Subject: Fishing drone for our beach hire counters

Hello,

We hire out surf-fishing gear along the coast. Customers want to place bait beyond casting range, so we need a waterproof four-rotor or similar drone that carries a baited line out, drops it on command and shows a live picture. We would take 4,000 a year, for hire and for sale.

It must lift 2 kg of bait and sinker and drop it up to 500 m out. Without bait it should hover for 27 minutes. It has to fly on the packs our counters already charge: 15.2 V, 6.6 Ah, 66 x 96 x 40 mm, 560 g, XT60 plug. Ready to fly without bait, it should weigh no more than 2.7 kg. With propellers off, it must fit our crates, 420 x 420 x 220 mm inside.

Hirers will land it in the surf. It must float upright, take off again, and be sealed to IP67. It goes from 50 °C on the sand into 10 °C salt water. Hard landings are normal, so our staff must be able to change a broken leg or propeller with a screwdriver.

Packs and propellers must go on and off by hand, and nobody should be able to put a propeller on the wrong motor. The camera should be settable by hand from straight ahead to straight down.

We can pay up to 800 dollars each, without the pack. We assume you have the usual set-up: machining, sheet metal, plastics and electronics assembly in house or nearby, with suppliers for castings, forgings, rubber, springs, printing, thermoforming and coatings.

Regards,
Hire fleet manager

## Design

## What the surf and the bait ask for

The mass budget is 2.16 kg without bait, so 4.16 kg with it: 4.16 x 9.81 = 41 N, or 10.2 N a rotor. For a snagged line I take three times the bait's weight, 60 N, at the hook. A hard landing puts three times the 2.7 kg limit on one leg, 80 N.

The pack holds 15.2 x 6.6 = 100 Wh. Using 90% of it over 27 minutes allows a hover at 200 W. Power rises with thrust to the power 1.5, so full bait takes 200 x (4.16/2.16)^1.5 = 535 W, or 35 A. That is all the XT60 carries continuously.

A hull sealed at 50 °C and dropped into 10 °C water would lose 101 x 40/323 = 12.5 kPa. It has to breathe.

## Four large rotors on a hull that floats

| Choice | Taken | Alternative | Why the alternative loses |
|---|---|---|---|
| Rotors | four, 305 mm | six, 305 mm | at the same 318 mm spacing it is 691 mm over the pods; the crate is 420 |
| | | four, 254 mm | power goes as 1/diameter: 240 W empty is 23 minutes, and full bait draws 42 A |
| Body | one sealed hull | open frame, sealed box | a 120 x 120 x 80 box displaces 1.15 l and cannot float 2.16 kg |
| Bait | pin across a hook | servo arm holds the line | 60 N x 5.5 mm = 0.33 N·m; the servo stalls at 0.3 |
| Propeller lock | sprung bayonet | threaded nut | braking the motor can undo it, and a hirer must judge the tightness |

The motors sit on a 450 mm diagonal. This leaves 13 mm between propeller tips and makes the hull 373 mm square. The hull encloses about 3.3 l and displaces about 2.2 l afloat. Plastic shells let the aerials lie inside.

## Keeping water out, and letting air in

The shells are 3 mm ASA, which moulds well and bears sunlight. They meet on a silicone ring 3.7 mm high, squeezed to 2.8 in its groove. Twenty-four screws close the seam, one of them on each pod's axis, and each has its own O-ring.

The octagonal hatch opening, 116 mm across flats, passes the pack lying flat. A 2.5 mm sponge gasket is pressed to 1.6 mm, where four collars stop the hatch. Four thumbscrews close it, and two pegs let it go on one way only, because it carries the compass. A vent membrane sits on top of the turret, under a slotted cap.

The motors run wet, so their shafts need no seal. Only their screws and leads enter the hull: the screws pass O-rings and sealing washers, the leads a grommet and potting.

The speed controllers cannot be cooled by air in a sealed hull. A 1 mm aluminium spreader carries their heat to the belly.

## Rotors that lock by hand

A hub under each propeller drops into an adapter on the motor, is pushed down 1 mm, turned 50° and sprung up into pockets. Propeller drag holds its lugs against the pocket walls. Anticlockwise lugs are 3.2 mm wide and reach radius 12.2; clockwise lugs are 5 wide and reach 11. Each adapter refuses the other hand.

With one screw spacing for both hands, a bare propeller could be screwed to either hub at the bench. So the two screws sit 12 mm apart in the anticlockwise propeller, hub and cap, and 18.8 mm apart in the clockwise ones. A wrong propeller's holes miss the hub's threads by 0.8 mm, edge to edge, and no screw goes in. This costs a second cap.

Carbon propellers would be stiffer. The price, and the number that hirers will break, decide for moulded glass-filled nylon.

## Bait release, camera and legs

The bait's ring hangs on a 2.96 mm stainless pin across a 6 mm throat. With 12 mm between the middles of its supports, 60 N gives 60 x 12/4 = 180 N·mm, over 2.55 mm³ = 71 MPa; annealed 316 yields at about 205. The load passes through hook, lug and belly plate, not the servo. The 10.3 mm stroke draws the pin's tip 0.9 mm clear of the throat.

The camera case turns on one clamped bolt. A disc spring under the nut keeps the clamp as the plastic creeps.

Each leg is a 7 x 5 mm carbon tube in a moulded socket with four screws. At the socket's mouth 80 N acts on a 34 mm lever: 2,720 N·mm over 24.9 mm³ = 109 MPa, where pultruded carbon bears 600 or more along its fibres. Crushing at the mouth is to be tested.

## Torque on each axis

| Axis | Needs | Has |
|---|---|---|
| Rotor, full bait | ideal 77 W at two-thirds efficiency is 115 W; at an estimated 6,100 rpm, 0.18 N·m | 0.2 rated, 0.39 peak; 4.4 kg needs 0.19, so the motor's heat is to be tested |
| Release | 16 N pin drag x 5.5 mm = 0.09 N·m; on a 60 N snag 44 N, so 0.24 N·m | 0.15 rated, 0.3 stalled |
| Camera tilt | about 23 g at 24 mm = 0.005 N·m | friction, 80 N (estimated after creep) x 0.2 x 2.65 mm = 0.04 N·m |

The rotors have no gearing. Two sealed 4 x 9 x 4 bearings carry each rotor, and a ring on the shaft hands the thrust to the lower one. The flight controller caps the pack at 60 A, which still gives (60/35)^(2/3) = 1.4 times hovering thrust at full bait.

## Pieces, materials and processes at 4,000 a year

| Pieces | Material | Process and what it asks |
|---|---|---|
| Shells | ASA | injection moulding; draft, and gates kept off the hatch's sealing deck |
| Hatch, turret cap, lenses | polycarbonate | injection moulding; rounded inside corners, as it cracks at notches |
| Propellers, leg sockets | PA6-GF30 | injection moulding; 0.9 mm trailing edge so that the blade fills |
| Camera case and bezel | ASA | injection moulding; slides for the case's knuckle |
| Controller case and cover | ABS | injection moulding |
| Seam gasket; grommets, bushes, feet | silicone; EPDM | compression moulding; flash off the sealing faces |
| Hatch gasket, foam pads; release gasket, thermal pads | foam; silicone | die cutting |
| Lock springs | stainless 304 | coiling |
| Motor base and bell, adapters, hubs, propeller caps | 6061-T6 | turning, then milling or drilling |
| Hook, release box, belly plate, bracket, crank | 6061-T6 | milling |
| Motor plates, shield disc | 5052-H32 | stamping |
| Heat spreader, release lid | 5052-H32 | laser cutting; the spreader is bent |
| Link | brass | laser cutting; turns on stainless without galling |
| Thumbscrews | stainless 316 | metal injection moulding |
| Release pin; motor shafts | stainless 316; 420 | turning; shafts hardened and ground |
| Pin bushes | acetal | turning |
| Tray | laminate | routing |
| Circuit boards | FR4 | etched and reflowed |

Bought: stators, windings and magnet rings as kits, bearings, servo, camera module, radios, vent membrane, leg tubes, screws and O-rings.

## Wires

The power board feeds four speed controllers at the arm roots. Three phase wires and two lamp wires run along each arm. The phase leads are long enough to plug in before the hull closes. Servo and camera share a sealed M8 socket in the belly, so the release comes off without opening the hull.

## Assembly and service

1. Fit lamps, socket, spreader, boards and tray to the lower shell.
2. Build the motors, screw them to the upper shell and pot their leads.
3. Lay the gasket, plug in the phases, close the hull and drive the seam screws.
4. Fit legs, belly plate, release and camera; then pack, hatch and propellers.

Legs, propellers and release are changed from outside with hand tools.

## Check against the brief

| Target | Verdict |
|---|---|
| 2 kg bait | missed if the drone weighs 2.4 kg, as 38 A exceeds the XT60's continuous 35; to be tested at 2.16 kg, where 35 A leaves no margin |
| 500 m out, drop on command, live picture | to be tested; the release needs 0.09 N·m of its rated 0.15; at 5 m/s a trip takes about 20 Wh, without line drag |
| 27 minutes empty | missed at the 2.4 kg that it may weigh, with about 23 minutes; at 2.16 kg it holds only if the hover takes no more than 200 W, which is to be tested |
| Customer's pack | met at the size given; clears the hatch opening by 0.7 mm at its corners, and plugs in; used packs swell, and have to be measured |
| 2.7 kg | met; budget 2.16, and 2.4 at the heaviest estimate |
| Crate 420 x 420 x 220 | met; 373 x 373 x 189 |
| Floats upright, takes off again | to be tested; waterline estimated 13 mm below the motor seats |
| IP67, heat and salt water | to be tested; the heat flow through the 3 mm belly at 50 °C has to be worked out, and the motors' 420 shafts and bearings pit in salt water, so they need rinsing or a better steel |
| Pack and propellers fitted by hand | met; thumbscrews, strap and plug for the pack; a propeller's 0.7 mm spring wire can push back with only about 20 N |
| No propeller on the wrong motor | met; an adapter refuses the other hand's hub, and a hub the other hand's propeller |
| Leg or propeller changed with a screwdriver | met; a leg has four cross-head screws, a propeller comes off with its hub by hand, and parting the two takes a hexagon driver |
| Camera ahead to straight down | met; 12° above level to 18° past vertical |
| 4,000 a year | not shown; moulds and dies suit it, but 25 machined aluminium pieces a drone make 100,000 a year, whose machine hours have to be worked out |
| 800 dollars | not costed, which must be done before release; served by nylon propellers, moulded shells and bought motor kits |

Weak spots, of which I accept only the last:

- **Mass.** Pieces and wiring may come to 2.4 kg. Hover then falls to about 23 minutes, and full bait draws 38 A, above the plug's continuous rating. Up to 0.24 kg must come out, first from the shells and the milled release, at some cost in stiffness; how thin the walls may be under a hard landing and the seam's squeeze has to be worked out. The flight controller must count the time above 35 A and turn back once a third of what the plug can bear is spent, as the bait still loads it on the way home, perhaps against the wind; the model has no such count yet, and a test in the closed hull has to show how long it may draw over 35 A.
- **Seam.** The gasket loses part of its squeeze at the pod tips, and more as the plastic creeps. What remains has to be worked out; if it is too little, the flange must be stiffer there.
- **Pack.** Nothing cuts it off when it runs low, as that would drop the aircraft. It must be unplugged after use. A forgotten pack drains until charging it can start a fire, so the power board needs a switch that parts it just before its cells are harmed, and only when the motors stand still, as a pack that is merely low must still lift the aircraft off the water; the switch's heat at 60 A has to be worked out.
- **Camera.** At about 58° down it clears flat ground by only 9 mm, and feet sink in sand. The crate has 31 mm to spare for longer legs; their length and bending have to be settled.
- **Height.** The barometer lags slightly behind the vent.

## A forgotten pack and the weight

Protection for a forgotten pack is missing, and so are the 27 minutes. The model that follows has neither the power board's switch nor the lighter build. Both hold up release, the switch for safety and the weight for the 27 minutes and the full bait; so do the test of the plug and the costing.

design.py (build123d, millimetres) builds the pieces and their assembly, and ends with product, the parts list, where each made piece names the folder of its shop programs. Its other words: bodies: what moves as one, the first standing still; joins: how the copies of a body hold; joints: a tree, each at 0 in the pose drawn; holds_by: the pair that keeps a setting, or hand, or load; flexible: thin and springy; stops: copies that meet at the end of a range; loops: pins that close a linkage; order: each copy with the way it comes from, and how far; show: about six seconds of the product at work; carries: the load of its use; yearly: how many are made in a year; spec: the ratings, loads, sizes and flows of such a product; drives: what moves each axis; tools: tool points with their payload; balances: it walks, flies, swims or balances; harnesses: wires and cables with their ends, holds and runs, cut to length. Part 1 of 3:

FILE: design.py
"""Waterproof fishing quadcopter with bait release and camera. The nose points to -y."""

import functools
from math import acos, atan2, cos, degrees, hypot, pi, radians, sin, sqrt, tan

from build123d import *
from build123d.topology import topo_explore_connected_faces


def polar(r, angle, z=0):
    return Vector(r * cos(radians(angle)), r * sin(radians(angle)), z)


# Hull. Heights count from the seam; on an arm, x runs outward and y across.
ARM = 225
ARM_ANGLES = (45, 135, 225, 315)
WALL = 3
DRAFT = 1
WAIST, WAIST_R, FLANK_R, FLANK_ANGLE, NECK_R, POD_R = 88, 135, 400, 79, 6, 27.5
WAIST_CENTRE = polar(WAIST + WAIST_R, 45)
POD_SKIN_R, POD_TOP_R, POD_TOP, POD_BOTTOM, POD_BLEND = 25.3, 22.6, 25, -42, 3.5
DECK, BELLY = 38.5, -31
FLOOR = BELLY + WALL
FLANGE = ((0, 0), (0.15, 4.5), (3.4, 8))  # inset from the seam's outline, height
LIP = ((0.8, 0), (0.9, -2.5), (3.2, -4.5))
GROOVE_INSET, GROOVE_W, GROOVE_H, TONGUE_W, TONGUE_H = 2.6, 2.6, 4, 2.1, 1.2
CORD_W, CORD_H, NIB_D, NIBS = 1.55, 3.7, 2.8, 48  # 40 Shore A, squeezed 0.9 mm; the nibs pinch it in its groove
SEAM_SCREW_INSET, SEAM_SCREW_SEAT = 12, -4
GLAND_D, GLAND_DEPTH = 6.7, 1.15  # squeezes a 3 x 1.5 O-ring by 23%
ROOT_SCREW = WAIST_CENTRE - polar(WAIST_R + SEAM_SCREW_INSET, 65)
WAIST_SCREW = polar(WAIST - SEAM_SCREW_INSET, 45)
ARM_SCREW_AT, ARM_WEB_W, ARM_WEB_GAP = 155, 32, 8  # a web across the arm's upper half, with the wires under it
SEAM_SCREWS = (  # x, y, way of its web, depth of its pilot
    (WAIST_SCREW.X, WAIST_SCREW.Y, 45, 21), (ROOT_SCREW.X, ROOT_SCREW.Y, 65, 18), (ROOT_SCREW.X, -ROOT_SCREW.Y, -65, 18),
    (ARM_SCREW_AT, 0, None, 18), (200, 0, None, 17), (ARM, 0, None, 21))
BUMPER_STEM_D, BUMPER_STEM_L = 7.6, 4  # plugs the well of the screw in each pod
DIMPLE_AT, BELLY_DIMPLE_AT, LEAD_AT, LAMP_AT, LEG_AT = 95, 91, 187, 181, 111
GROMMET_D, GROMMET_SEAT, GROMMET_H, POTTING_H = 10, 14, 2.5, 3.2
LENS_D, LENS_SEAT, LENS_FLANGE, LAMP_BOARD_D, LAMP_BOARD_T = 10, -19.5, 1.5, 16, 1
PILOT_22, PILOT_29, INSERT_D, INSERT_L = 1.7, 2.3, 4, 5

# Control nets of one eighth of each shell: rows from the waist to the pod, points from the crest to the seam.
UPPER_SKIN = [
    [(0, 0, 58), (23.5, 23.5, 50), (42, 42, 47.5), (53.5, 53.5, 43), (58.5, 58.5, 24.5), (60.5, 60.5, 2)],
    [(36, 0, 52), (40.5, 18.5, 49.5), (52.5, 34.5, 46), (65, 44, 41), (72, 46, 22.5), (75, 46, 2)],
    [(62.5, 0, 39), (64, 13.5, 38.5), (71.5, 26.5, 35.5), (81.5, 33.5, 30), (88, 34.5, 16), (92.5, 34, 2)],
    [(85.5, 0, 27), (86, 9.5, 27.5), (90.5, 20.5, 25), (98.5, 26.5, 19.5), (105.5, 27, 10), (111, 24, 2)],
    [(108, 0, 23), (108.5, 7, 23), (112, 17.5, 22), (118.5, 22.5, 15), (125.5, 22.5, 7), (132, 20.5, 2)],
    [(133, 0, 22.5), (133, 6, 22.5), (135.5, 16, 21.5), (140, 20.5, 15), (146, 20, 6.5), (152.5, 19.5, 2)],
    [(159, 0, 21.5), (159, 6, 21.5), (161, 13.5, 21), (164.5, 17.5, 15), (168.5, 17, 7), (173, 16.5, 2)],
    [(186.5, 0, 19.5), (186.5, 6, 19.5), (187.5, 11, 19.5), (189, 14.5, 15), (191, 15, 8), (193.5, 15, 2)],
    [(214, 0, 20), (214, 6, 20), (214, 9.5, 19), (214, 14, 16), (214, 16, 10), (214, 15.5, 2)],
]
UPPER_ROOM = [
    [(0, 0, 54.5), (23.5, 23.5, 47), (42.5, 42.5, 44.5), (52, 52, 40), (57, 57, 22.5), (58.5, 58.5, -1)],
    [(35, 0, 49), (39.5, 19, 46.5), (52.5, 36, 42.5), (63.5, 42.5, 37.5), (70.5, 44, 20.5), (73.5, 43.5, -1)],
    [(61, 0, 36.5), (63, 14, 36), (71.5, 27.5, 32.5), (80.5, 32, 26.5), (87, 33, 14), (90.5, 32, -1)],
    [(84, 0, 24), (85, 9.5, 24.5), (90.5, 20.5, 22), (98, 24.5, 16), (105.5, 24.5, 8), (109.5, 20.5, -1)],
    [(107.5, 0, 20), (108, 7, 20), (112, 16.5, 19), (118.5, 20.5, 12), (126, 19, 5.5), (131, 17.5, -1)],
    [(133, 0, 19.5), (133, 6, 19.5), (136, 14.5, 18.5), (140.5, 18.5, 12.5), (146, 16.5, 5), (152, 17, -1)],
    [(158.5, 0, 18.5), (158.5, 6, 18.5), (161, 11.5, 18), (164.5, 15.5, 12.5), (168, 14, 5), (172, 13, -1)],
    [(186, 0, 16.5), (186, 6, 16.5), (187.5, 9, 16.5), (189, 12.5, 12.5), (190.5, 12, 5.5), (193, 12, -1)],
    [(214, 0, 17), (214, 6, 17), (214, 8, 16), (214, 13.5, 13), (214, 12.5, 7), (214, 12.5, -1)],
]
LOWER_SKIN = [
    [(0, 0, -38), (21, 21, -35.5), (40.5, 40.5, -34), (54.5, 54.5, -31.5), (60, 60, -16), (60.5, 60.5, -1)],
    [(36.5, 0, -36), (40.5, 16, -35), (52.5, 32, -33), (67.5, 42.5, -30), (74, 46, -15.5), (75, 46, -1)],
    [(65.5, 0, -30.5), (68, 12, -30), (75.5, 24, -27.5), (86, 32.5, -24.5), (91, 34, -12.5), (92.5, 34, -1)],
    [(92, 0, -24.5), (93, 8.5, -24.5), (98.5, 18.5, -23), (105.5, 25, -19), (110, 26, -10), (111, 24, -1)],
    [(117.5, 0, -21), (118, 7, -21.5), (121.5, 15, -21), (126.5, 21, -16.5), (130, 21.5, -8.5), (132, 20.5, -1)],
    [(142, 0, -21), (142, 6, -21), (144.5, 13.5, -21.5), (147.5, 18.5, -16.5), (150, 19, -8), (152.5, 19.5, -1)],
    [(166.5, 0, -23), (166.5, 6, -23), (168, 12, -23), (170, 16, -17.5), (171.5, 16.5, -8.5), (173, 16.5, -1)],
    [(190.5, 0, -26), (190.5, 6, -26), (191, 11, -25), (192, 15, -19), (193, 15.5, -9.5), (193.5, 15, -1)],
    [(214, 0, -28.5), (214, 6, -28.5), (214, 11, -27.5), (214, 15, -21), (214, 16, -10), (214, 15.5, -1)],
]
LOWER_ROOM = [
    [(0, 0, -35), (21.5, 21.5, -32.5), (42, 42, -31.5), (55, 55, -27), (58, 58, -13), (58.5, 58.5, 1)],
    [(36, 0, -33), (40.5, 16, -32), (53, 33, -30), (67.5, 42, -25.5), (72.5, 43.5, -13), (73.5, 43.5, 1)],
    [(64.5, 0, -27.5), (67.5, 11.5, -27), (76, 24.5, -24.5), (86, 31.5, -20.5), (90, 31.5, -11), (90.5, 32, 1)],
    [(91, 0, -21.5), (92.5, 8, -21.5), (98.5, 18, -20), (105.5, 23, -15.5), (109.5, 23, -9), (109.5, 20.5, 1)],
    [(116.5, 0, -18), (117.5, 6.5, -18.5), (121.5, 14, -18), (126.5, 18.5, -14), (130, 18.5, -7.5), (131, 17.5, 1)],
    [(142, 0, -18), (142, 6, -18), (144.5, 12, -18.5), (147.5, 16, -14.5), (150, 16.5, -7), (152, 17, 1)],
    [(166.5, 0, -20), (166.5, 6, -20), (168, 9.5, -20), (170, 13.5, -16), (171, 13.5, -7), (172, 13, 1)],
    [(190.5, 0, -23), (190.5, 6, -23), (191, 8, -22), (192, 13, -17.5), (193, 12.5, -7.5), (193, 12, 1)],
    [(214, 0, -25.5), (214, 6, -25.5), (214, 8, -24.5), (214, 14, -19), (214, 12, -7), (214, 12.5, 1)],
]

# Hatch, from its underside
HATCH_AF, OPENING_AF, HATCH_CORNER = 138, 116, 18
HATCH_GASKET_T, HATCH_GAP, HATCH_STOP_D = 2.5, 1.6, 5  # four collars stop the hatch on the deck
KEEPER_D, KEEPER_DEPTH = 4.6, 1.3  # an O-ring keeps each thumbscrew in the lifted hatch
HATCH_WALL, DOME_R, DOME_H = 2.5, 145, 22
HATCH_FILLET, HATCH_RIB_FILLET = HATCH_WALL / 2, 0.6  # polycarbonate cracks at a notch; smaller behind the sealing rib, over which the dome would sink
TURRET_R, TURRET_TOP, TURRET_RIB, TURRET_DRAFT = 21.2, 43.5, 0.6, 1.5
THUMB_AT, THUMB_SEAT, THUMB_L = 64, 3, 9
THUMB_TURNS = (35, 90, 80, 0)
PEG_D, PEG_L, PEG_HOLE, PEGS = 3.4, 5, 3.8, ((-THUMB_AT, 7), (THUMB_AT, 7))  # the hatch and its compass go on one way only
VENT_D, VENT_RISE = 30, 1.2  # the membrane lies on a mound, and water runs off it through the cap's slots
VENT_FREE_D, VENT_RECESS = 24, 0.6  # inside its adhesive ring the membrane breathes into a recess, whose floor backs it under water
GPS_D, GPS_Z, GPS_HOLES = 35, 29.5, ((-13.5, 0), (13.5, 0))
SHIELD_D, SHIELD_T, SHIELD_Z = 62, 0.5, 9
SHIELD_HOLES = [tuple(polar(27, a))[:2] for a in (105, 225, 345)]

# Motor 3509, from its seat on the pod
MOTOR_D, BASE_D, BASE_T, STATOR_SEAT, TUBE_D, TUBE_TOP = 42, 41, 4, 7.5, 12, 18.5
MOTOR_HOLES = [tuple(polar(r, a))[:2] for r, a in ((9.5, 45), (12.5, 135), (9.5, 225), (12.5, 315))]  # standard 19 x 25 motor foot, M3
BEARING_D, BEARING_W, LOWER_BEARING, SHAFT_D = 9, 4, 2.2, 4  # 684 bearings with two rubber seals
BEARING_SEAT = BEARING_D + 0.02  # room for the retaining compound
SHAFT_END, SHAFT_PRESS, SHAFT_HEAD_D, SHAFT_HEAD_H = 0.3, 0.02, 5.7, 2.4
BARB_D, BARB_Z = 5.9, (1.1, 1.5)  # the lock spring's end coil is pressed over this ridge on the shaft's head, and stays there
CLIP_T, CLIP_D, CLIP_OUTSIDE, CLIP_GROOVE = 0.6, 3.2, 7, 0.65  # DIN 6799 ring and groove
SHIM_T = 0.3  # picked from 0.1 to 0.5 to set the end play
CLIP_Z = LOWER_BEARING - SHIM_T - CLIP_T
STATOR_D, STACK, SLOTS, POLES, AIR_GAP = 35, 9, 12, 14, 0.3
RING_Z, RING_BORE, BELL_RIM, BELL_BORE = 4.5, 39.4, 16.5, 37.4
BELL_TOP, BELL_TOP_R, BELL_CEILING, BELL_WINDOWS, BELL_PILOT = 23, 15.5, 19.5, 12, 0.8
DRAINS, DRAIN_W, DRAIN_R, DRAIN_Z = (0, 45, 90, 135, 225, 270, 315), 4.4, 18.8, 2.2
SLEEVE_W, SLEEVE_T, SLEEVE_END = 7.6, 3, -6.5
PHASE_D, PHASE_PITCH, PHASE_END = 2.3, 2.6, -15
GULLY_W, GULLY_H, CLIP_BAY_H = 4.4, 0.9, 2  # they open the room under the lower bearing to both sides
PLATE_D, PLATE_T, PLATE_BORE = 35, 2, 9.2
SPACER_D, MOTOR_GLAND_D, SEAL_WASHER_T = 4.5, 8.2, 1  # the screws clamp metal to metal; an O-ring seals round each spacer, a washer under each head

# Quick-fit propeller, from the top of the bell
ADAPTER_D, ADAPTER_H, ADAPTER_BORE, ADAPTER_SCREW_SEAT = 28.5, 9, 16.1, 6.7
ADAPTER_HOLES = [tuple(polar(11.2, a))[:2] for a in (60, 180, 300)]
LUGS = {1: (10.6, 3.2), -1: (8.5, 5)}  # radius and width for each hand: one is too long for the other's entries, and one too wide
LUG_ROOT, LOCK_TURN, TRACK_H, DETENT_H, LOCK_PLAY, TRACK_PLAY = 0.8, 25, 5, 6, 0.12, 0.25
HUB_D, HUB_BOTTOM, HUB_FLANGE, HUB_TOP = 26, 3.5, 10.3, 13.2  # the propeller's screws end inside the flange, clear of the adapter
SPRING_D, SPRING_WIRE, SPRING_SEAT, SPRING_FREE = 7, 0.7, 10.5, 14
PROP_D, PROP_PITCH, ROOT_T, PROP_PILOT = 305, 107, 2.8, 4
PROP_HOLES = {1: ((-6, 0), (6, 0)), -1: ((0, -9.4), (0, 9.4))}  # for each hand: neither propeller can be screwed to the other's hub
CAP_D, CAP_T = 26.4, 2.4
BLADE = (  # radius, leading edge, trailing edge, thickness, share of the full pitch
    (9, 6.5, -6.5, 2.5, 0), (15, 7, -6.5, 2.6, 0.03), (23, 8.5, -9, 3.2, 0.3), (34, 10, -14.5, 3.3, 0.7), (48, 11, -19, 3.1, 0.95),
    (65, 11.5, -19.5, 2.8, 1), (87, 11, -17.5, 2.4, 1), (108, 9.5, -15, 2, 1), (127, 8, -12.5, 1.6, 1), (141, 6, -10.5, 1.4, 1),
    (148, 3.5, -9.5, 1.2, 1), (PROP_D / 2 - 0.3, -0.5, -9, 1.1, 1))
BLADE_NOSE, BLADE_TAIL = 0.4, 0.9  # lands at the parting line; the tail is the thinnest that fills
BLADE_STEPS = [n / 6 for n in range(7)]
HANDS = (1, -1, 1, -1)  # 1 turns anticlockwise, seen from above
BLADE_ANGLES = (30, 113, 123, 158)

# Legs
LEG_D, LEG_BORE, LEG_SPLAY, LEG_SEAT, LEG_START, LEG_END = 7, 5, 30, -22, 4, 85
SOCKET_T, SOCKET_REACH = 2.5, 17
SOCKET_HOLES = ((-8.5, -8.5), (-8.5, 8.5), (6.5, -8.5), (6.5, 8.5))
FOOT_R, FOOT_GRIP = 5, 11
SEAM = -LEG_SEAT + LEG_END * cos(radians(LEG_SPLAY)) + FOOT_R

# Equipment
BOARD_T, BOARD_SEAT, BOARD_HOLE = 1.6, -20.5, 2.4
POWER_AF, INLET_AT, INLET_PITCH, INLET_HOLE = 56, -23.3, 7.6, 2.8
POWER_HOLES = [tuple(polar(17, 22.5 + 90 * k))[:2] for k in range(4)]
ESC_AT, ESC_L, ESC_W, ESC_HOLES = 64, 50, 40, ((1, -14), (1, 14))
SPREADER_R, SPREADER_T, THERMAL_T = 57, 1, 0.5
WING_W, WING_RISER, WING_END, WING_RELIEF = 35, 36, ESC_AT + ESC_L / 2, 1.5
ESC_Z = BOARD_SEAT + SPREADER_T + THERMAL_T
TRAY_Z, TRAY_T, TRAY_HOLES = -6, 1.5, ((-15, -55), (15, -55), (15, 55), (-15, 55))
TRAY_TOP = TRAY_Z + TRAY_T
BATTERY_W, BATTERY_L, BATTERY_H, BATTERY_PAD_T = 66, 96, 40, 2
BATTERY_Z = TRAY_TOP + BATTERY_PAD_T
STRAP_W, STRAP_T = 20, 1.2
BALANCE_SIZE = (5.7, 7.8, 14.8)  # JST XH housing, five ways
BALANCE_AT = ((BATTERY_W + BALANCE_SIZE[0]) / 2, 40, 26)
FC_AT, FC_W, FC_L, FC_WALL, FC_BASE_H, FC_COVER_H, FC_PAD_T = 53.5, 33, 58, 1.3, 6.4, 5, 3
FC_FILLET = FC_WALL / 2
FC_Z = TRAY_TOP + FC_PAD_T
FC_BOARD_W, FC_BOARD_L = FC_W - 4, FC_L - 4
FC_HOLES = [(x, y) for x in (-11.5, 11.5) for y in (-23.5, 23.5)]
FC_SOCKETS = ((22.5, 10), (-14.5, 6), (-23, 4))  # y and ways of the JST GH sockets
RECEIVER_AT, RECEIVER_SIZE = (49, -41), (20, 18, 6)
VIDEO_AT, VIDEO_SIZE = (-44, 0, FLOOR + SPREADER_T), (24, 24, 7)
VOLTS, HOVER_AMPS, LIMIT_AMPS = 15.2, 35, 60  # the pack's current in a hover with the full payload, and the most that the flight controller allows
RATED_AMPS, PEAK_AMPS = 16, 30  # of each motor
FEED_PADS = (("VBAT", -5.5, 5, 4.4), ("LAMP", -1.2, 3, 1.4), ("PWM", 1.2, 3, 1.4), ("GND", 5.5, 5, 4.4))  # net, y, length, width

# Belly plate, bait release and camera
PAYLOAD_SOCKET_AT, PAYLOAD_SOCKET_HOLE = (46, 0), 12.2  # M8 panel socket with an M12 x 1 mounting thread
PLUG_DROP, PLUG_REACH, PAYLOAD_CABLE_D = 17, 22, 2.4  # angled M8 plug, moulded onto two cables
MOUNT_Y, MOUNT_W, MOUNT_T, MOUNT_LUG, MOUNT_LUG_H = -17, 45, 3, 10, 9.5
MOUNT_HOLES = ((16, 0), (0, 16), (-16, 0), (0, -16))
HOOK_TOP = BELLY - MOUNT_T
HOOK_W, HOOK_NOSE, HOOK_JAW, HOOK_BOTTOM, HOOK_GAP, HOOK_THROAT = 16, -40, -9, -57, 6, 11.5
NOSE_BOTTOM, CROSS_SCREW_Z, ARM_REBATE, HOOK_FLANGE_X, HOOK_FLANGE_T = -44, -39, -24.5, -18, 4
HOOK_SCREWS = ((-14.5, -39.5), (-14.5, -52))
BOX_X, BOX_Y, BOX_Z = (-34, 4), (9, 61), (-60, -34.4)
ROOM_Y, ROOM_Z, WELL_Y = (17, 53), (-57.4, -36.6), (22.5, 46.5)
CHUTE_W, NOOK_D, NOOK_AT, NOOK_X = 10.4, 18, (42.2, -48.2), (-30.5, -24.5)  # the servo's lead goes down the chute and into the nook under its tab
LID_T, LID_GASKET_T, LID_GAP, LID_LAND = 2, 1.5, 1.15, 5  # the lid is screwed down on two lands beside its gasket
SEAT_Y = (BOX_Y[0] + LID_LAND, BOX_Y[1] - LID_LAND)
LID_HOLES = [(y, z) for y in (BOX_Y[0] + LID_LAND / 2, BOX_Y[1] - LID_LAND / 2) for z in (BOX_Z[0] + LID_LAND / 2, BOX_Z[1] - LID_LAND / 2)]
SERVO_Y, SERVO_Z, SERVO_SEAT, SERVO_OFFSET, SERVO_DEPTH, SERVO_PITCH = 40, -48.8, -15.7, 5.5, 16, 28  # 23 x 12 micro servo
SERVO_BOOT = (7.1, 0, -11.5)  # where its lead leaves
SERVO_HOLES = [(SERVO_Y - SERVO_OFFSET + s * SERVO_PITCH / 2, SERVO_Z) for s in (-1, 1)]
SERVO_LEAD, LEAD_HOLE = (47.5, -41), 4.4
CRANK_R, CRANK_SWING, CRANK_X, CRANK_T, SPLINE_H, CRANK_RECESS, LINK_L, LINK_T = 5.5, 70, -5, 5.4, 3, 6.8, 13, 1.5
LINK_X = CRANK_X + CRANK_T
PIN_D, PIN_L, PIN_Z, PIN_HEAD_D, PIN_HEAD, PIN_FLAT_END = 2.96, 28.5, -53.2, 5.8, (-4.5, 2.5), -3.1
SHOULDER_D, SHOULDER_L, SHOULDER_THREAD, LINK_EYE = 2.8, 1.6, 3.1, 2.9  # DIN 923 M2 shoulder screws
PIN_GUIDE, PIN_WAY, PIN_SEAL_D, PIN_SEAL_DEPTH = 3.1, 3.3, 4.6, 1.3
PIN_BUSH_D, PIN_BUSH_L, PIN_BUSH_PRESS = 5, 6, 0.05
BOX_PILOT_D, BOX_PILOT_DEPTH = 5.1, 1.2  # the rear bush stands out of the hook, and centres the box and its O-ring on the pin
CRANK_PIN = (SERVO_Y - CRANK_R * sin(radians(CRANK_SWING)), SERVO_Z - CRANK_R * cos(radians(CRANK_SWING)))
WRIST_Y = CRANK_PIN[0] - sqrt(LINK_L**2 - (CRANK_PIN[1] - PIN_Z) ** 2)
STROKE = 2 * CRANK_R * sin(radians(CRANK_SWING))
PIVOT_Y, PIVOT_Z, CAMERA_TILT, TILT_RANGE = -52, -46, 10, (-22, 98)  # from 12 degrees above level to 18 past straight down
BRACKET_TOP, BRACKET_W, BRACKET_T, BRACKET_SHOULDER, BRACKET_END, EAR_R, BRACKET_HOLES = -36, 21, 3, -44, -25, 4.5, (-29, -36)
KNUCKLE_W, KNUCKLE_D, PIVOT_HOLE = 16.8, 7.4, 3.2
HEAD_HOLE = 6  # the tilt bolt's head stays clear wherever its shank lies, and bears on this ear only in a knock
TILT_SPRING_D, TILT_SPRING_T, TILT_SPRING_FREE, TILT_SPRING_H = 8, 0.4, 0.6, 0.45  # DIN 2093 disc spring; it keeps the clamp tight as the knuckle creeps and cools
FORK = (-KNUCKLE_W / 2, KNUCKLE_W / 2 + 0.25)
CAMERA_DROP, CAMERA_WALL, CAMERA_BACK, CAMERA_FRONT = 9.6, 1.8, 5.5, 36
CAMERA_BACK_SIZE, CAMERA_FRONT_SIZE, CAMERA_CORNER, BEZEL_T = (31, 29), (36, 31), 6, 3
CAMERA_LEAD = (11, -10)


def turned(*profile):
    """A solid of revolution about z through (radius, height) points."""
    return Solid.revolve(Face(Wire.make_polygon([(r, 0, z) for r, z in profile])), 360, Axis.Z)


def rod(d, z0, z1):
    return Solid.make_cylinder(d / 2, abs(z1 - z0), Plane.XY.offset(min(z0, z1)))


def post(d, z0, z1, draft=DRAFT):
    """A drafted boss or core pin: d across at z0, and growing toward z1."""
    return turned((0, z0), (d / 2, z0), (d / 2 + abs(z1 - z0) * tan(radians(draft)), z1), (0, z1))


def block(x, y, z):
    return Solid.make_box(x[1] - x[0], y[1] - y[0], z[1] - z[0], Plane((x[0], y[0], z[0])))


def ruled(*sections):
    return Solid.make_loft([s.outer_wire() for s in sections], ruled=True)


def rounded(w, h, r, z=0):
    with BuildSketch(Plane.XY.offset(z)) as outline:
        RectangleRounded(w, h, r)
    return outline.sketch.face()


def slab(w, h, r, z0, z1, draft=DRAFT):
    """A drafted block with round corners: w by h at z0, and growing toward z1."""
    more = abs(z1 - z0) * tan(radians(draft))
    return ruled(rounded(w, h, r, z0), rounded(w + 2 * more, h + 2 * more, r + more, z1))


def round_end(solid, radius, top=False):
    """Rounds the edges of a solid's bottom, or of its top."""
    return solid.fillet(radius, solid.edges().group_by(Axis.Z)[-1 if top else 0])


def rib(x0, x1, t, z0, z1):
    """A drafted rib along x, t thick at its free edge z0."""
    root = t + abs(z1 - z0) * tan(radians(1.2))
    return Solid.extrude(Face(Wire.make_polygon([(x0, -t / 2, z0), (x0, t / 2, z0), (x0, root / 2, z1), (x0, -root / 2, z1)])), (x1 - x0, 0, 0))


def octagon(across, z=0):
    """The hatch's outline, or one parallel to it."""
    with BuildSketch(Plane.XY.offset(z)) as outline:
        RegularPolygon(across / 2, 8, major_radius=False, rotation=22.5)
        fillet(outline.vertices(), HATCH_CORNER + (across - HATCH_AF) / 2)
    return outline.sketch.face()


def on_arms(x=0, y=0, z=0, turn=0):
    return [Rot(0, 0, a) * Pos(x, y, z) * Rot(0, 0, turn) for a in ARM_ANGLES]


def side_plane(x=0):
    """Seen from the right: its x is the product's y, and its y the height."""
    return Plane.YZ.offset(x)


# ---------------------------------------------------------------- hull


def seam_outline(inset, z):
    """The hull's outline at the seam: tangent arcs round waists, flanks, necks and pods."""
    flank, pod = WAIST_CENTRE + polar(FLANK_R - WAIST_R, FLANK_ANGLE), Vector(ARM, 0)
    span, a, b = pod - flank, FLANK_R - NECK_R, POD_R + NECK_R
    way = degrees(atan2(span.Y, span.X) - acos((a * a + span.length**2 - b * b) / (2 * a * span.length)))
    neck = flank + polar(a, way)
    root = WAIST_CENTRE - polar(WAIST_R + inset, FLANK_ANGLE)
    throat = flank + polar(FLANK_R + inset, way)
    cheek = pod + (neck - pod).normalized() * (POD_R - inset)

    def arc(centre, start, end, side=1):
        middle = centre + ((start + end) / 2 - centre).normalized() * (start - centre).length
        return Edge.make_three_point_arc(*[(p.X, side * p.Y) for p in (start, middle, end)])

    edges = [arc(flank, root, throat, -1), arc(neck, throat, cheek, -1),
             Edge.make_three_point_arc((cheek.X, -cheek.Y), (ARM + POD_R - inset, 0), cheek),
             arc(neck, cheek, throat), arc(flank, throat, root), arc(WAIST_CENTRE, root, Vector(root.Y, root.X))]
    return Pos(0, 0, z) * Face(Wire([e.rotate(Axis.Z, angle) for angle in ARM_ANGLES for e in edges]))


def seam_band(width, z0, z1, draft=DRAFT):
    """A band along the seam groove, narrowing from z0 to z1."""
    lean = abs(z1 - z0) * tan(radians(draft))
    outer, inner = (ruled(seam_outline(GROOVE_INSET + s * width / 2, z0), seam_outline(GROOVE_INSET + s * (width / 2 - lean), z1)) for s in (-1, 1))
    return outer.cut(inner)


def hull_body(net):
    """Body and four arms of one shell: eight fair patches, closed at the seam and inside the pods."""
    sides = (net, [[(x, -y, z) for x, y, z in row] for row in net])
    foot = Edge.make_line(sides[0][-1][-1], sides[1][-1][-1])
    faces = [Face.make_bezier_surface(side) for side in sides] + [Face(Wire([Edge.make_bezier(*side[-1]) for side in sides] + [foot]))]
    rim = [Edge.make_bezier(*[row[-1] for row in side]) for side in sides] + [foot]
    base = Face(Wire([e.rotate(Axis.Z, a) for a in ARM_ANGLES for e in rim]))
    return Solid(Shell([base] + [f.rotate(Axis.Z, a) for a in ARM_ANGLES for f in faces])).fix()


def podded(net, pod):
    """A pod is blended into one arm, and that quarter of the skin is repeated."""
    body = hull_body(net).fuse(on_arms(ARM)[0] * pod)
    joint = [e for e in body.edges().filter_by(GeomType.BSPLINE) if ARM - 30 < hypot((e @ 0.5).X, (e @ 0.5).Y) < ARM - 13 and abs((e @ 0.5).Z) > 6]
    faces = body.fillet(POD_BLEND, joint).faces()
    quarter = [f for f in faces if min(min(v.X, v.Y) for v in f.vertices()) > -0.01]
    skin = Shell([f.rotate(Axis.Z, 90 * k) for k in range(4) for f in quarter])
    rim = [e for e in skin.edges() if len(topo_explore_connected_faces(e, skin)) == 1 and abs((e @ 0.5).Z - net[0][-1][2]) < 0.01]
    return Solid(Shell([*skin.faces(), Face(Wire(rim))])).fix()


def pod_drum():
    """The upper half of a pod, before the motor's seat is cut."""
    with BuildPart() as drum:
        with BuildSketch(Plane.XZ):
            with BuildLine():
                Bezier((POD_SKIN_R, 1), (24, 20), (20.5, 36))
                Polyline((20.5, 36), (0, 36), (0, 1), (POD_SKIN_R, 1))
            make_face()
        revolve(axis=Axis.Z)
    return drum.part


def upper_skin():
    with BuildPart() as skin:
        add(podded(UPPER_SKIN, pod_drum()))
        with Locations(on_arms(ARM)):
            add(turned((0, POD_TOP), (POD_TOP_R - 1.2, POD_TOP), (POD_TOP_R + 1.2, POD_TOP - 1.4), (POD_TOP_R + 1.2, 60), (0, 60)), mode=Mode.SUBTRACT)
        add(ruled(*[seam_outline(*step) for step in FLANGE]))
        add(ruled(octagon(HATCH_AF + 1, DECK), octagon(HATCH_AF + 3, DECK - 10)))
        add(rod(2 * WAIST, DECK, DECK + 30), mode=Mode.SUBTRACT)
    return skin.part


def upper_room():
    """The hollow of the upper shell, less its bosses and webs."""
    with BuildPart() as room:
        add(hull_body(UPPER_ROOM))
        add(rod(2 * WAIST, DECK - WALL, DECK + 30), mode=Mode.SUBTRACT)
        with Locations(on_arms(ARM)):
            r, top = POD_TOP_R - WALL + 0.3, POD_TOP - WALL
            add(turned((0, -2), (POD_SKIN_R - WALL + 0.2, -2), (r, top - 1), (r - 1, top), (0, top)))
        for x, y, web, _ in SEAM_SCREWS:
            with Locations(on_arms(x, y, 0, web or 0)):
                boss = post(GLAND_D + 1.5, -3, 34, 0.6)
                add(boss.fuse(rib(0, 9, 1.5, 1.5, 32)) if web else boss, mode=Mode.SUBTRACT)
        with Locations(on_arms(ARM_SCREW_AT, turn=90)):
            add(rib(-ARM_WEB_W / 2, ARM_WEB_W / 2, 1.6, ARM_WEB_GAP, 22), mode=Mode.SUBTRACT)
        with Locations(on_arms(LEAD_AT)):
            add(post(GROMMET_D + 4, GROMMET_SEAT, 22), mode=Mode.SUBTRACT)
        with Locations(on_arms()):
            add(rib(100, 182, 1.6, 15, 30) & post(2 * 150, 14, 31, 65).cut(post(2 * 125, 14, 31, -55)), mode=Mode.SUBTRACT)  # spine of the arm
        with Locations(*PolarLocations(THUMB_AT, 4), *PEGS):
            add(post(8.4, DECK - 8.5, DECK), mode=Mode.SUBTRACT)
    return room.part


def grommet_hole():
    return post(GROMMET_D - 0.1, GROMMET_SEAT - 1, 24)


@functools.cache
def make_upper_shell():
    with BuildPart() as shell:
        add(upper_skin())
        add(upper_room(), mode=Mode.SUBTRACT)
        add(ruled(octagon(OPENING_AF, DECK - 4), octagon(OPENING_AF + 0.2, DECK + 1)), mode=Mode.SUBTRACT)
        add(seam_band(GROOVE_W, -0.5, GROOVE_H), mode=Mode.SUBTRACT)
        with Locations(on_arms(ARM, 0, POD_TOP)):
            pilot = turned((3.1, -1), (BEARING_D / 2 - 0.1, -1), (BEARING_D / 2 - 0.1, 0.5), (BEARING_D / 2 - 0.4, 0.8), (3.1, 0.8))
            add(pilot.cut(block((-BEARING_D, BEARING_D), (-1.5, 1.5), (-1, 1))))  # centres the motor, and lets water by
        holes = [place * post(PILOT_29 + 0.05, -1, depth, -0.5) for x, y, _, depth in SEAM_SCREWS for place in on_arms(x, y)]
        gland = rod(SPACER_D + 0.1, -WALL, 1).fuse(rod(MOTOR_GLAND_D, -WALL, GLAND_DEPTH - WALL))
        holes += [place * gland for x, y in MOTOR_HOLES for place in on_arms(ARM + x, y, POD_TOP)]
        holes += [place * grommet_hole() for place in on_arms(LEAD_AT)]
        holes += [place * turned((0, 0), (1.5, 0), (4.5, 2.2), (0, 2.2)) for place in on_arms(DIMPLE_AT, 0, 28.2)]
        holes += [Pos(polar(THUMB_AT, 90 * k, DECK)) * rod(INSERT_D, -INSERT_L - 1.5, 1) for k in range(4)]
        holes += [Pos(x, y, DECK) * post(PEG_HOLE - 0.2, -PEG_L - 1, 1) for x, y in PEGS]
        add(holes, mode=Mode.SUBTRACT)
    return shell.part


def socket_outline(more, z):
    """The D-shaped foot of a leg socket, or an outline parallel to it."""
    with BuildSketch(Plane.XY.offset(z)) as outline:
        Rectangle(24 + 2 * more, 24 + 2 * more)
        fillet(outline.vertices().group_by(Axis.X)[-1], 7 + more)
        fillet(outline.vertices().group_by(Axis.X)[0], 2.5 + more)
    return outline.sketch.face()


def pod_bowl(inset, top):
    """The lower half of a pod, or its hollow."""
    with BuildPart() as bowl:
        with BuildSketch(Plane.XZ):
            with BuildLine():
                rim, keel = (POD_SKIN_R - inset, top), (7.5 - inset / 4, POD_BOTTOM + inset)
                Bezier(rim, (24.6 - inset, -21), (22 - inset, -38 + inset * 0.8), keel)
                Polyline(keel, (0, keel[1]), (0, top), rim)
            make_face()
        revolve(axis=Axis.Z)
    return bowl.part


def lower_skin():
    with BuildPart() as skin:
        add(podded(LOWER_SKIN, pod_bowl(0, -0.5)))
        add(ruled(*[seam_outline(*step) for step in LIP]))
        add(rod(2 * WAIST, BELLY - 20, BELLY), mode=Mode.SUBTRACT)
    return skin.part


def lower_room():
    """The hollow of the lower shell, less its bosses, pads and webs"""
    with BuildPart() as room:
        add(hull_body(LOWER_ROOM))
        add(rod(2 * WAIST, BELLY - 20, FLOOR), mode=Mode.SUBTRACT)
        with Locations(on_arms(ARM)):
            add(pod_bowl(WALL, 2))
        for x, y, web, _ in SEAM_SCREWS:
            with Locations(on_arms(x, y, 0, web or 0)):
                boss = post(9.8, 3, POD_BOTTOM)
                add(boss.fuse(rib(0, 9, 1.5, -1.5, -30)) if web else boss, mode=Mode.SUBTRACT)
        with Locations(on_arms(LEG_AT)):
            pad = ruled(socket_outline(2.5, LEG_SEAT + WALL), socket_outline(3, BELLY))
            add(pad.fuse(*[Pos(x, y) * post(5, LEG_SEAT + 9.5, LEG_SEAT) for x, y in SOCKET_HOLES]), mode=Mode.SUBTRACT)
        posts = [place * post(LENS_D + 5, LENS_SEAT, BELLY) for place in on_arms(LAMP_AT)]
        posts += [place * post(5.4, BOARD_SEAT, BELLY) for x, y in ESC_HOLES for place in on_arms(ESC_AT + x, y)]
        posts += [place * post(3, BOARD_SEAT, BELLY) for x in (-19, 15) for place in on_arms(ESC_AT + x)]
        posts += [Pos(x, y) * post(5.4, BOARD_SEAT, BELLY) for x, y in POWER_HOLES]
        posts += [Pos(x, y) * post(6.2, TRAY_Z, BELLY) for x, y in TRAY_HOLES]
        posts += [Pos(x, MOUNT_Y + y) * post(8, BELLY + 8.5, BELLY) for x, y in MOUNT_HOLES]
        add(posts, mode=Mode.SUBTRACT)
    return room.part


@functools.cache
def lower_moulding():
    """The lower shell before its sprue is drilled out for the payload socket."""
    well = turned((0, 1), (GLAND_D / 2, 1), (GLAND_D / 2, -GLAND_DEPTH), (1.6, -GLAND_DEPTH), (1.6, SEAM_SCREW_SEAT), (3.1, SEAM_SCREW_SEAT),
                  (3.7, POD_BOTTOM - 1), (0, POD_BOTTOM - 1))
    with BuildPart() as shell:
        add(lower_skin())
        add(lower_room(), mode=Mode.SUBTRACT)
        add(seam_band(TONGUE_W, -0.3, TONGUE_H))
        with Locations(on_arms(LEG_AT)):
            recess = ruled(socket_outline(0.3, LEG_SEAT), socket_outline(0.8, BELLY))
            add(recess.fuse(*[Pos(x, y) * rod(PILOT_22, LEG_SEAT - 1, LEG_SEAT + 7.8) for x, y in SOCKET_HOLES]), mode=Mode.SUBTRACT)
        holes = [place * well for x, y, _, _ in SEAM_SCREWS for place in on_arms(x, y, 0, 90)]
        holes += [place * post(LENS_D, LENS_SEAT + 1, BELLY) for place in on_arms(LAMP_AT)]
        holes += [place * turned((0, 0), (1.8, 0), (3.3, -2), (0, -2)) for place in on_arms(BELLY_DIMPLE_AT, 0, -25.2)]
        holes += [place * rod(PILOT_22, BOARD_SEAT - 7.1, -15) for x, y in ESC_HOLES for place in on_arms(ESC_AT + x, y)]
        holes += [Pos(x, y) * rod(PILOT_22, FLOOR, -15) for x, y in POWER_HOLES]
        holes += [Pos(x, y) * post(PILOT_29 + 0.05, TRAY_Z + 1, FLOOR + 2, -0.5) for x, y in TRAY_HOLES]
        holes += [Pos(x, MOUNT_Y + y, BELLY) * rod(INSERT_D, -1, INSERT_L + 1.5) for x, y in MOUNT_HOLES]
        add(holes, mode=Mode.SUBTRACT)
    return shell.part


def make_lower_shell():
    with BuildPart() as shell:
        add(lower_moulding())
        with Locations(PAYLOAD_SOCKET_AT):
            add(rod(PAYLOAD_SOCKET_HOLE, BELLY - 1, FLOOR + 1), mode=Mode.SUBTRACT)
    return shell.part


def make_seam_gasket():
    middle = seam_outline(GROOVE_INSET, 0).outer_wire()
    with BuildPart() as gasket:
        with BuildSketch():
            add(seam_outline(GROOVE_INSET - CORD_W / 2, 0))
            add(seam_outline(GROOVE_INSET + CORD_W / 2, 0), mode=Mode.SUBTRACT)
            with Locations(middle.positions([n / NIBS for n in range(NIBS)])):
                Circle(NIB_D / 2)
        extrude(amount=CORD_H)
    return gasket.part


def make_lead_grommet():
    """Grips each of the motor's leads in a hole of its own, and is the floor of their potting."""
    r = GROMMET_D / 2 + 0.2
    with BuildPart() as grommet:
        add(turned((0, -1.5), (6.5, -1.5), (6.5, 0), (r, 0), (r, GROMMET_H - 0.4), (r - 0.3, GROMMET_H), (0, GROMMET_H)))
        with GridLocations(0, PHASE_PITCH, 1, 3):
            Hole(PHASE_D / 2 - 0.2)
    return grommet.part


def make_lead_potting():
    """Poured over the grommet; it closes round each lead and over the mouth of their sleeve."""
    floor = GROMMET_SEAT + GROMMET_H
    with BuildPart() as potting:
        add(grommet_hole())
        add(rod(2 * GROMMET_D, floor, floor + POTTING_H), mode=Mode.INTERSECT)
        with Locations((ARM - LEAD_AT, 0, POD_TOP)):
            add(make_stator_sleeve(), mode=Mode.SUBTRACT)
    return potting.part


def make_lamp_lens():
    r = LENS_D / 2 - 0.05
    with BuildPart() as lens:
        with BuildSketch(Plane.XZ):
            with BuildLine():
                Polyline((r - 0.1, -5.2), (r, 0), (7, 0), (6.95, LENS_FLANGE), (3.4, LENS_FLANGE), (3.2, -4), (0, -4), (0, -6))
                RadiusArc((0, -6), (r - 0.1, -5.2), -15)
            make_face()
        revolve(axis=Axis.Z)
    return lens.part


def make_pod_bumper():
    r = BUMPER_STEM_D / 2
    with BuildPart() as bumper:
        add(turned((0, BUMPER_STEM_L), (r - 0.5, BUMPER_STEM_L), (r, BUMPER_STEM_L - 0.8), (r, 0), (6.5, 0), (5.5, -1.5), (0, -1.5)))
    return bumper.part


# ---------------------------------------------------------------- hatch


def dome(inset):
    with BuildPart() as cap:
        with BuildSketch(Plane.XZ):
            with Locations((0, DOME_H - DOME_R)):
                Circle(DOME_R - inset)
            with Locations((0, -3)):
                Rectangle(100, 40, align=Align.MIN, mode=Mode.INTERSECT)
        revolve(axis=Axis.Z)
    return cap.part


def thumb_recess(more, z0):
    """The U-shaped hollow round a thumbscrew, or the wall behind it."""
    return Pos(THUMB_AT + 10, 0) * slab(48 + 2 * more, 29 + 2 * more, 14 + more, z0, 20, 8)


def vent_mound(z):
    return turned((0, z), (18, z), (VENT_D / 2 + 0.3, z + VENT_RISE), (0, z + VENT_RISE))


def turret_edge(part, r, z):
    """The level edge of the turret that lies nearest to a radius and height."""
    return part.edges().filter_by(Plane.XY).sort_by_distance((r, 0, z))[0]


def hatch_skin(r):
    """The dome, with a turret of that radius blended into it."""
    with BuildPart() as skin:
        add([dome(0), post(2 * r, TURRET_TOP, 15, TURRET_DRAFT)])
        fillet(turret_edge(skin, r, DOME_H), HATCH_FILLET)
    return skin.part


def hatch_bays():
    """The room under the dome, on both sides of the sealing rib and between the thumbscrews' recesses"""
    seal = OPENING_AF + 1
    with BuildPart() as bays:
        add(ruled(octagon(HATCH_AF - 4.6, -1), octagon(HATCH_AF - 5.6, 25)))
        add(ruled(octagon(seal + 4, -1), octagon(seal + 5, 25)), mode=Mode.SUBTRACT)
        add(ruled(octagon(seal, -1), octagon(seal - 1, 25)))
        add(dome(HATCH_WALL), mode=Mode.INTERSECT)
        with PolarLocations(0, 4):
            add(thumb_recess(HATCH_WALL - 0.7, -2), mode=Mode.SUBTRACT)
    roots = [e for face in bays.faces().filter_by(GeomType.SPHERE) for e in face.edges() if e.distance_to((0, 0, DOME_H)) > TURRET_R]
    middle = bays.solids().sort_by(SortBy.VOLUME)[-1]
    return [bay.fillet(HATCH_FILLET if bay == middle else HATCH_RIB_FILLET, [e for e in bay.edges() if e in roots]) for bay in bays.solids()]


def hatch_room():
    r, top = TURRET_R - HATCH_WALL, TURRET_TOP - HATCH_WALL + VENT_RISE
    eaves = top - VENT_RISE / 2
    with BuildPart() as room:
        add(hatch_bays())
        add(turned((0, 0), (r + eaves * tan(radians(TURRET_DRAFT)), 0), (r, eaves), (VENT_D / 2, top), (0, top)))
        fillet(turret_edge(room, r, eaves), HATCH_FILLET)
        fillet(turret_edge(room, r, DOME_H), HATCH_FILLET + HATCH_WALL)
        with Locations(on_arms()), GridLocations(0, 12, 1, 4):
            add(rib(OPENING_AF / 2 + 1.5, HATCH_AF / 2, 1.3, 0.8, 8), mode=Mode.SUBTRACT)
        with Locations(GPS_HOLES):
            add(post(4.8, GPS_Z, TURRET_TOP), mode=Mode.SUBTRACT)
        with Locations(SHIELD_HOLES):
            add(post(5, SHIELD_Z, DOME_H), mode=Mode.SUBTRACT)
    return room.part


@functools.cache
def make_hatch():
    with BuildPart() as hatch:
        add(ruled(octagon(HATCH_AF), octagon(HATCH_AF - 4, 50)))
        add(hatch_skin(TURRET_R), mode=Mode.INTERSECT)
        add(vent_mound(TURRET_TOP))
        with PolarLocations(0, 4):
            add(rib(10, 30, 10, TURRET_TOP, 15) & hatch_skin(TURRET_R + TURRET_RIB))
            add(round_end(thumb_recess(0, THUMB_SEAT), HATCH_FILLET), mode=Mode.SUBTRACT)
        add(hatch_room(), mode=Mode.SUBTRACT)
        with Locations((0, 0, TURRET_TOP)), PolarLocations(0, 4):
            add(turned((16.9, 0), (18.4, 0), (18.3, 0.9), (17, 0.9)) & rib(10, 30, 6, 1, 0))  # four lugs centre the cap by its feet
        with Locations([(x, y, -HATCH_GAP - PEG_L) for x, y in PEGS]):
            add(turned((0, 0), (PEG_D / 2 - 0.7, 0), (PEG_D / 2 - 0.1, 0.8), (PEG_D / 2, HATCH_GAP + PEG_L), (0, HATCH_GAP + PEG_L)))
        with PolarLocations(THUMB_AT, 4):
            add(rod(HATCH_STOP_D, -HATCH_GAP, 1))
            add(post(3.4, THUMB_SEAT, -HATCH_GAP - 1, 0.5).fuse(rod(KEEPER_D, THUMB_SEAT - KEEPER_DEPTH, THUMB_SEAT + 1)), mode=Mode.SUBTRACT)
        with Locations((0, 0, TURRET_TOP + VENT_RISE)):
            add(post(VENT_FREE_D, 0, -VENT_RECESS, -45), mode=Mode.SUBTRACT)
        with PolarLocations(4.5, 4, 45):
            add(rod(2.5, TURRET_TOP - 4, TURRET_TOP + VENT_RISE), mode=Mode.SUBTRACT)  # the barometer breathes here
        with Locations(GPS_HOLES):
            add(post(PILOT_22 + 0.05, GPS_Z, TURRET_TOP - HATCH_WALL + VENT_RISE, -0.5), mode=Mode.SUBTRACT)
        with Locations(SHIELD_HOLES):
            add(rod(PILOT_22, SHIELD_Z, SHIELD_Z + 7.5), mode=Mode.SUBTRACT)
    return hatch.part


def make_turret_cap():
    """Stands on four feet; air reaches the membrane through the slots between them."""
    with BuildPart() as cap:
        add(turned((0, 2.8), (18.4, 2.8), (18.5, 0), (TURRET_R + 0.6, 0), (TURRET_R + 0.6, 2.2), (18.6, 4.6), (0, 4.6)))
        slots = turned((17, -1), (24, -1), (24, 4.6), (18, 4.6), (TURRET_R - 0.1, 2.1), (TURRET_R, 1.1), (17, 1.1))
        add(slots.cut(rib(-30, 30, 10, 5, -2), Rot(0, 0, 90) * rib(-30, 30, 10, 5, -2)), mode=Mode.SUBTRACT)
    return cap.part


def make_vent_membrane():
    with BuildPart() as membrane:
        add(rod(VENT_D, 0, 0.3))
    return membrane.part


def make_hatch_gasket():
    with BuildPart() as gasket:
        with BuildSketch():
            add(octagon(HATCH_AF + 1))
            add(octagon(OPENING_AF), mode=Mode.SUBTRACT)
            with PolarLocations(THUMB_AT, 4):
                Circle(HATCH_STOP_D / 2, mode=Mode.SUBTRACT)
            with Locations(PEGS):
                Circle(PEG_HOLE / 2, mode=Mode.SUBTRACT)
        extrude(amount=HATCH_GASKET_T)
    return gasket.part


def make_thumbscrew():
    with BuildPart() as screw:
        with BuildSketch(Plane.XZ) as spade:
            Polygon((-3, 2), (3, 2), (7.6, 12.5), (0, 14.6), (-7.6, 12.5), align=None)
            fillet(spade.vertices().group_by(Axis.Y)[-1], 14)
            fillet([v for v in spade.vertices() if abs(v.X) > 7], 1.8)
            with Locations((0, 8.6)):
                Circle(2.8, mode=Mode.SUBTRACT)
        extrude(amount=1.25, both=True)
        add(turned((0, -THUMB_L), (1.1, -THUMB_L), (1.5, 0.4 - THUMB_L), (1.5, 0), (4, 0), (4, 2.4), (2.5, 3.4), (0, 3.8)))
    return screw.part


def disc(d, t, holes=(), hole_d=BOARD_HOLE):
    with BuildPart() as plate:
        with BuildSketch():
            Circle(d / 2)
            for hole in holes:
                with Locations(hole):
                    Circle(hole_d / 2, mode=Mode.SUBTRACT)
        extrude(amount=t)
    return plate.part


def panel(w, h, r, t, holes=(), hole_d=BOARD_HOLE):
    with BuildPart() as plate:
        with BuildSketch():
            RectangleRounded(w, h, r)
            for hole in holes:
                with Locations(hole):
                    Circle(hole_d / 2, mode=Mode.SUBTRACT)
        extrude(amount=t)
    return plate.part


def make_shield_disc():
    return disc(SHIELD_D, SHIELD_T, SHIELD_HOLES, 2.6)


def make_satellite_board():
    return disc(GPS_D, BOARD_T, GPS_HOLES)


# ---------------------------------------------------------------- motors


def base_outline():
    """The motor's flange with the notch for its leads."""
    with BuildSketch() as outline:
        Circle(BASE_D / 2)
        with Locations((-20, 0)):
            RectangleRounded(21, SLEEVE_W + 0.4, 2.2, mode=Mode.SUBTRACT)
    return outline.sketch.face()

def base_gullies():
    """Under the flange: the gully from the bore to the rim, and the bay through which the shaft's clip slides in."""
    return Pos(BASE_D / 4 + 1, 0) * rounded(BASE_D / 2 + 4, GULLY_W, 2.1), Pos(-7, 0) * rounded(14, CLIP_OUTSIDE + 0.4, 2.1)


def make_motor_base():
    seat, tube = BEARING_SEAT / 2, TUBE_D / 2 - 0.02
    with BuildPart() as base:
        add(turned((seat + 0.3, 0), (BASE_D / 2 - 1, 0), (BASE_D / 2, 1), (BASE_D / 2, BASE_T), (7, BASE_T), (7, STATOR_SEAT), (tube, STATOR_SEAT),
                   (tube, TUBE_TOP - 0.4), (tube - 0.4, TUBE_TOP), (seat + 0.3, TUBE_TOP), (seat, TUBE_TOP - 0.3), (seat, TUBE_TOP - BEARING_W),
                   (3.9, TUBE_TOP - BEARING_W), (3.9, LOWER_BEARING + BEARING_W), (seat, LOWER_BEARING + BEARING_W), (seat, 0.3)))
        extrude(base_outline(), amount=TUBE_TOP, mode=Mode.INTERSECT)
        with BuildSketch(Plane.XY.offset(DRAIN_Z)):
            with Locations([Rot(0, 0, a) * Pos(DRAIN_R + 3, 0) for a in DRAINS]):
                SlotCenterToCenter(6, DRAIN_W)
        extrude(amount=BASE_T, mode=Mode.SUBTRACT)
        for outline, height in zip(base_gullies(), (GULLY_H, CLIP_BAY_H)):
            extrude(outline, amount=height, mode=Mode.SUBTRACT)
        with Locations(MOTOR_HOLES):
            add(rod(3, 0, BASE_T), mode=Mode.SUBTRACT)
    return base.part


def make_stator_core():
    with BuildPart() as core:
        with BuildSketch(Plane.XY.offset(STATOR_SEAT)):
            Circle(STATOR_D / 2)
            Circle(STATOR_D / 2 - 1.2, mode=Mode.SUBTRACT)
            with PolarLocations(STATOR_D / 2, SLOTS, 180 / SLOTS):
                Rectangle(4, 2, mode=Mode.SUBTRACT)
            with PolarLocations(12, SLOTS):
                Rectangle(9.5, 2.4)
            Circle(8.5)
            Circle(TUBE_D / 2, mode=Mode.SUBTRACT)
        extrude(amount=STACK)
    return core.part


def make_stator_winding():
    with BuildPart() as coil:
        add(ruled(*[Plane.YZ * rounded(w, STACK + h, 1.7, r) for r, w, h in ((9.2, 4.4, 2.6), (15.8, 7, 4.2))]))
        Box(40, 2.4, STACK, mode=Mode.SUBTRACT)
    with BuildPart() as winding:
        with Locations((0, 0, STATOR_SEAT + STACK / 2)):
            with PolarLocations(0, SLOTS):
                add(coil.part)
        add(turned((11, 5), (13, 5), (13, 6.6), (11, 6.6)))
    return winding.part


def make_stator_sleeve():
    """The three leads, side by side in their shrink sleeve, from the winding to the arm; they enter it singly."""
    hole = LEAD_AT - ARM
    with BuildPart() as sleeve:
        with BuildLine(Plane.XZ) as way:
            FilletPolyline((-11, 2.1), (-24, 2.1), (hole, -2.6), (hole, SLEEVE_END), radius=4)
        with BuildSketch(Plane.YZ.offset(-11)):
            with Locations((0, 2.1)):
                SlotOverall(SLEEVE_W, SLEEVE_T)
        sweep(path=way.line)
        with Locations((hole, 0)), GridLocations(0, PHASE_PITCH, 1, 3):
            add(rod(PHASE_D, PHASE_END, SLEEVE_END))
        add(block((-13, -11.2), (-1.8, 1.8), (3, 5)))
    return sleeve.part


def make_magnet_ring():
    with BuildPart() as ring:
        with BuildSketch(Plane.XY.offset(STATOR_SEAT - 0.5)):
            with PolarLocations(RING_BORE / 2 - 1, POLES):
                Rectangle(3, 6.6)
            Circle(STATOR_D / 2 + AIR_GAP, mode=Mode.SUBTRACT)
        extrude(amount=STACK + 0.5)
        add(turned((RING_BORE / 2, RING_Z), (MOTOR_D / 2 - 0.3, RING_Z), (MOTOR_D / 2, RING_Z + 0.3), (MOTOR_D / 2, TUBE_TOP - 0.2),
                   (MOTOR_D / 2 - 0.2, TUBE_TOP), (RING_BORE / 2, TUBE_TOP)))
    return ring.part


def bell_window():
    with BuildSketch() as window:
        Polygon((16, -3.1), (20.1, -4.1), (20.1, 4.1), (16, 3.1), align=None)
        fillet(window.vertices(), 1.6)
    return window.sketch.face()


def make_motor_bell():
    spigot, pilot, top = RING_BORE / 2 - 0.02, ADAPTER_BORE / 2 - 0.03, BELL_TOP + BELL_PILOT
    with BuildPart() as bell:
        add(turned((SHAFT_D / 2, BELL_CEILING), (BELL_BORE / 2, BELL_CEILING), (BELL_BORE / 2, BELL_RIM),
                   (spigot - 0.3, BELL_RIM), (spigot, BELL_RIM + 0.3), (spigot, TUBE_TOP), (MOTOR_D / 2, TUBE_TOP), (MOTOR_D / 2, BELL_CEILING - 0.2),
                   (BELL_TOP_R, BELL_TOP), (pilot, BELL_TOP), (pilot, top - 0.3), (pilot - 0.3, top), (SHAFT_D / 2, top)))
        with BuildSketch(Plane.XY.offset(BELL_CEILING - 0.2)):
            with PolarLocations(0, BELL_WINDOWS):
                add(bell_window())
        extrude(amount=6, mode=Mode.SUBTRACT)
        with Locations(ADAPTER_HOLES):
            add(rod(2, TUBE_TOP, BELL_TOP), mode=Mode.SUBTRACT)
    return bell.part


def shaft_head():
    """Outline of the head, from its shoulder on the bell."""
    top, head, barb = BELL_TOP + BELL_PILOT, SHAFT_HEAD_D / 2, BARB_D / 2
    return [(head, top), (head, top + BARB_Z[0] - 0.15), (barb, top + BARB_Z[0]), (barb, top + BARB_Z[1]), (head - 0.2, top + SHAFT_HEAD_H)]


def make_motor_shaft():
    """Its head takes the thrust from the bell, and its circlip hands it to the lower bearing."""
    top, run, grip = BELL_TOP + BELL_PILOT, SHAFT_D / 2, (SHAFT_D + SHAFT_PRESS) / 2
    groove = (CLIP_Z, CLIP_Z + CLIP_GROOVE)
    with BuildPart() as shaft:
        add(turned((0, SHAFT_END), (run - 0.3, SHAFT_END), (run, SHAFT_END + 0.3), (run, groove[0]), (CLIP_D / 2, groove[0]), (CLIP_D / 2, groove[1]),
                   (run, groove[1]), (run, TUBE_TOP), (grip, TUBE_TOP), (grip, top), *shaft_head(), (0, top + SHAFT_HEAD_H)))
    return shaft.part


def make_motor_plate():
    with BuildPart() as plate:
        add(disc(PLATE_D, PLATE_T, MOTOR_HOLES, 3.2))
        Hole(PLATE_BORE / 2)
    return plate.part


# ---------------------------------------------------------------- propellers


def lobed(hand, start, end, play, root=0):
    """A bore with three round-ended lobes, each swept from one angle to the other."""
    at, width = LUGS[hand]
    half = width / 2 + play
    with BuildSketch() as lobe:
        if start == end:
            SlotCenterPoint(polar(at / 2, start), polar(at, start), 2 * half)
        else:
            near, far = polar(half, start - 90), polar(half, end + 90)
            with BuildLine():
                Polyline(polar(at, end) + far, far, near, polar(at, start) + near)
                CenterArc(polar(at, start), half, start - 90, 90)
                CenterArc((0, 0), at + half, start, end - start)
                CenterArc(polar(at, end), half, end, 90)
            make_face()
    with BuildSketch() as outline:
        Circle((ADAPTER_BORE if play else ADAPTER_BORE - LOCK_PLAY) / 2)
        with PolarLocations(0, 3):
            add(lobe.sketch)
        if root:
            fillet([v for v in outline.vertices() if hypot(v.X, v.Y) < ADAPTER_BORE / 2 + 0.01], root)
    return outline.sketch.face()


def adapter(hand):
    """Bayonet socket: the lugs go down the entries, turn under the bridges and rise into pockets whose end walls drive them."""
    r, entry = ADAPTER_D / 2, hand * LOCK_TURN
    with BuildPart() as ring:
        add(turned((0, 0), (r, 0), (r, ADAPTER_H - 0.6), (r - 0.6, ADAPTER_H), (0, ADAPTER_H)))
        extrude(lobed(hand, -LOCK_TURN, LOCK_TURN, TRACK_PLAY, LUG_ROOT), amount=TRACK_H, mode=Mode.SUBTRACT)
        for angle, top in ((entry, ADAPTER_H), (-entry, DETENT_H)):
            extrude(Pos(0, 0, TRACK_H) * lobed(hand, angle, angle, LOCK_PLAY, LUG_ROOT), amount=top - TRACK_H, mode=Mode.SUBTRACT)
        with Locations([(x, y, ADAPTER_H) for x, y in ADAPTER_HOLES]):
            CounterBoreHole(1.1, 2.1, ADAPTER_H - ADAPTER_SCREW_SEAT)
    return ring.part


def make_adapter_ccw():
    return adapter(1)


def make_adapter_cw():
    return adapter(-1)
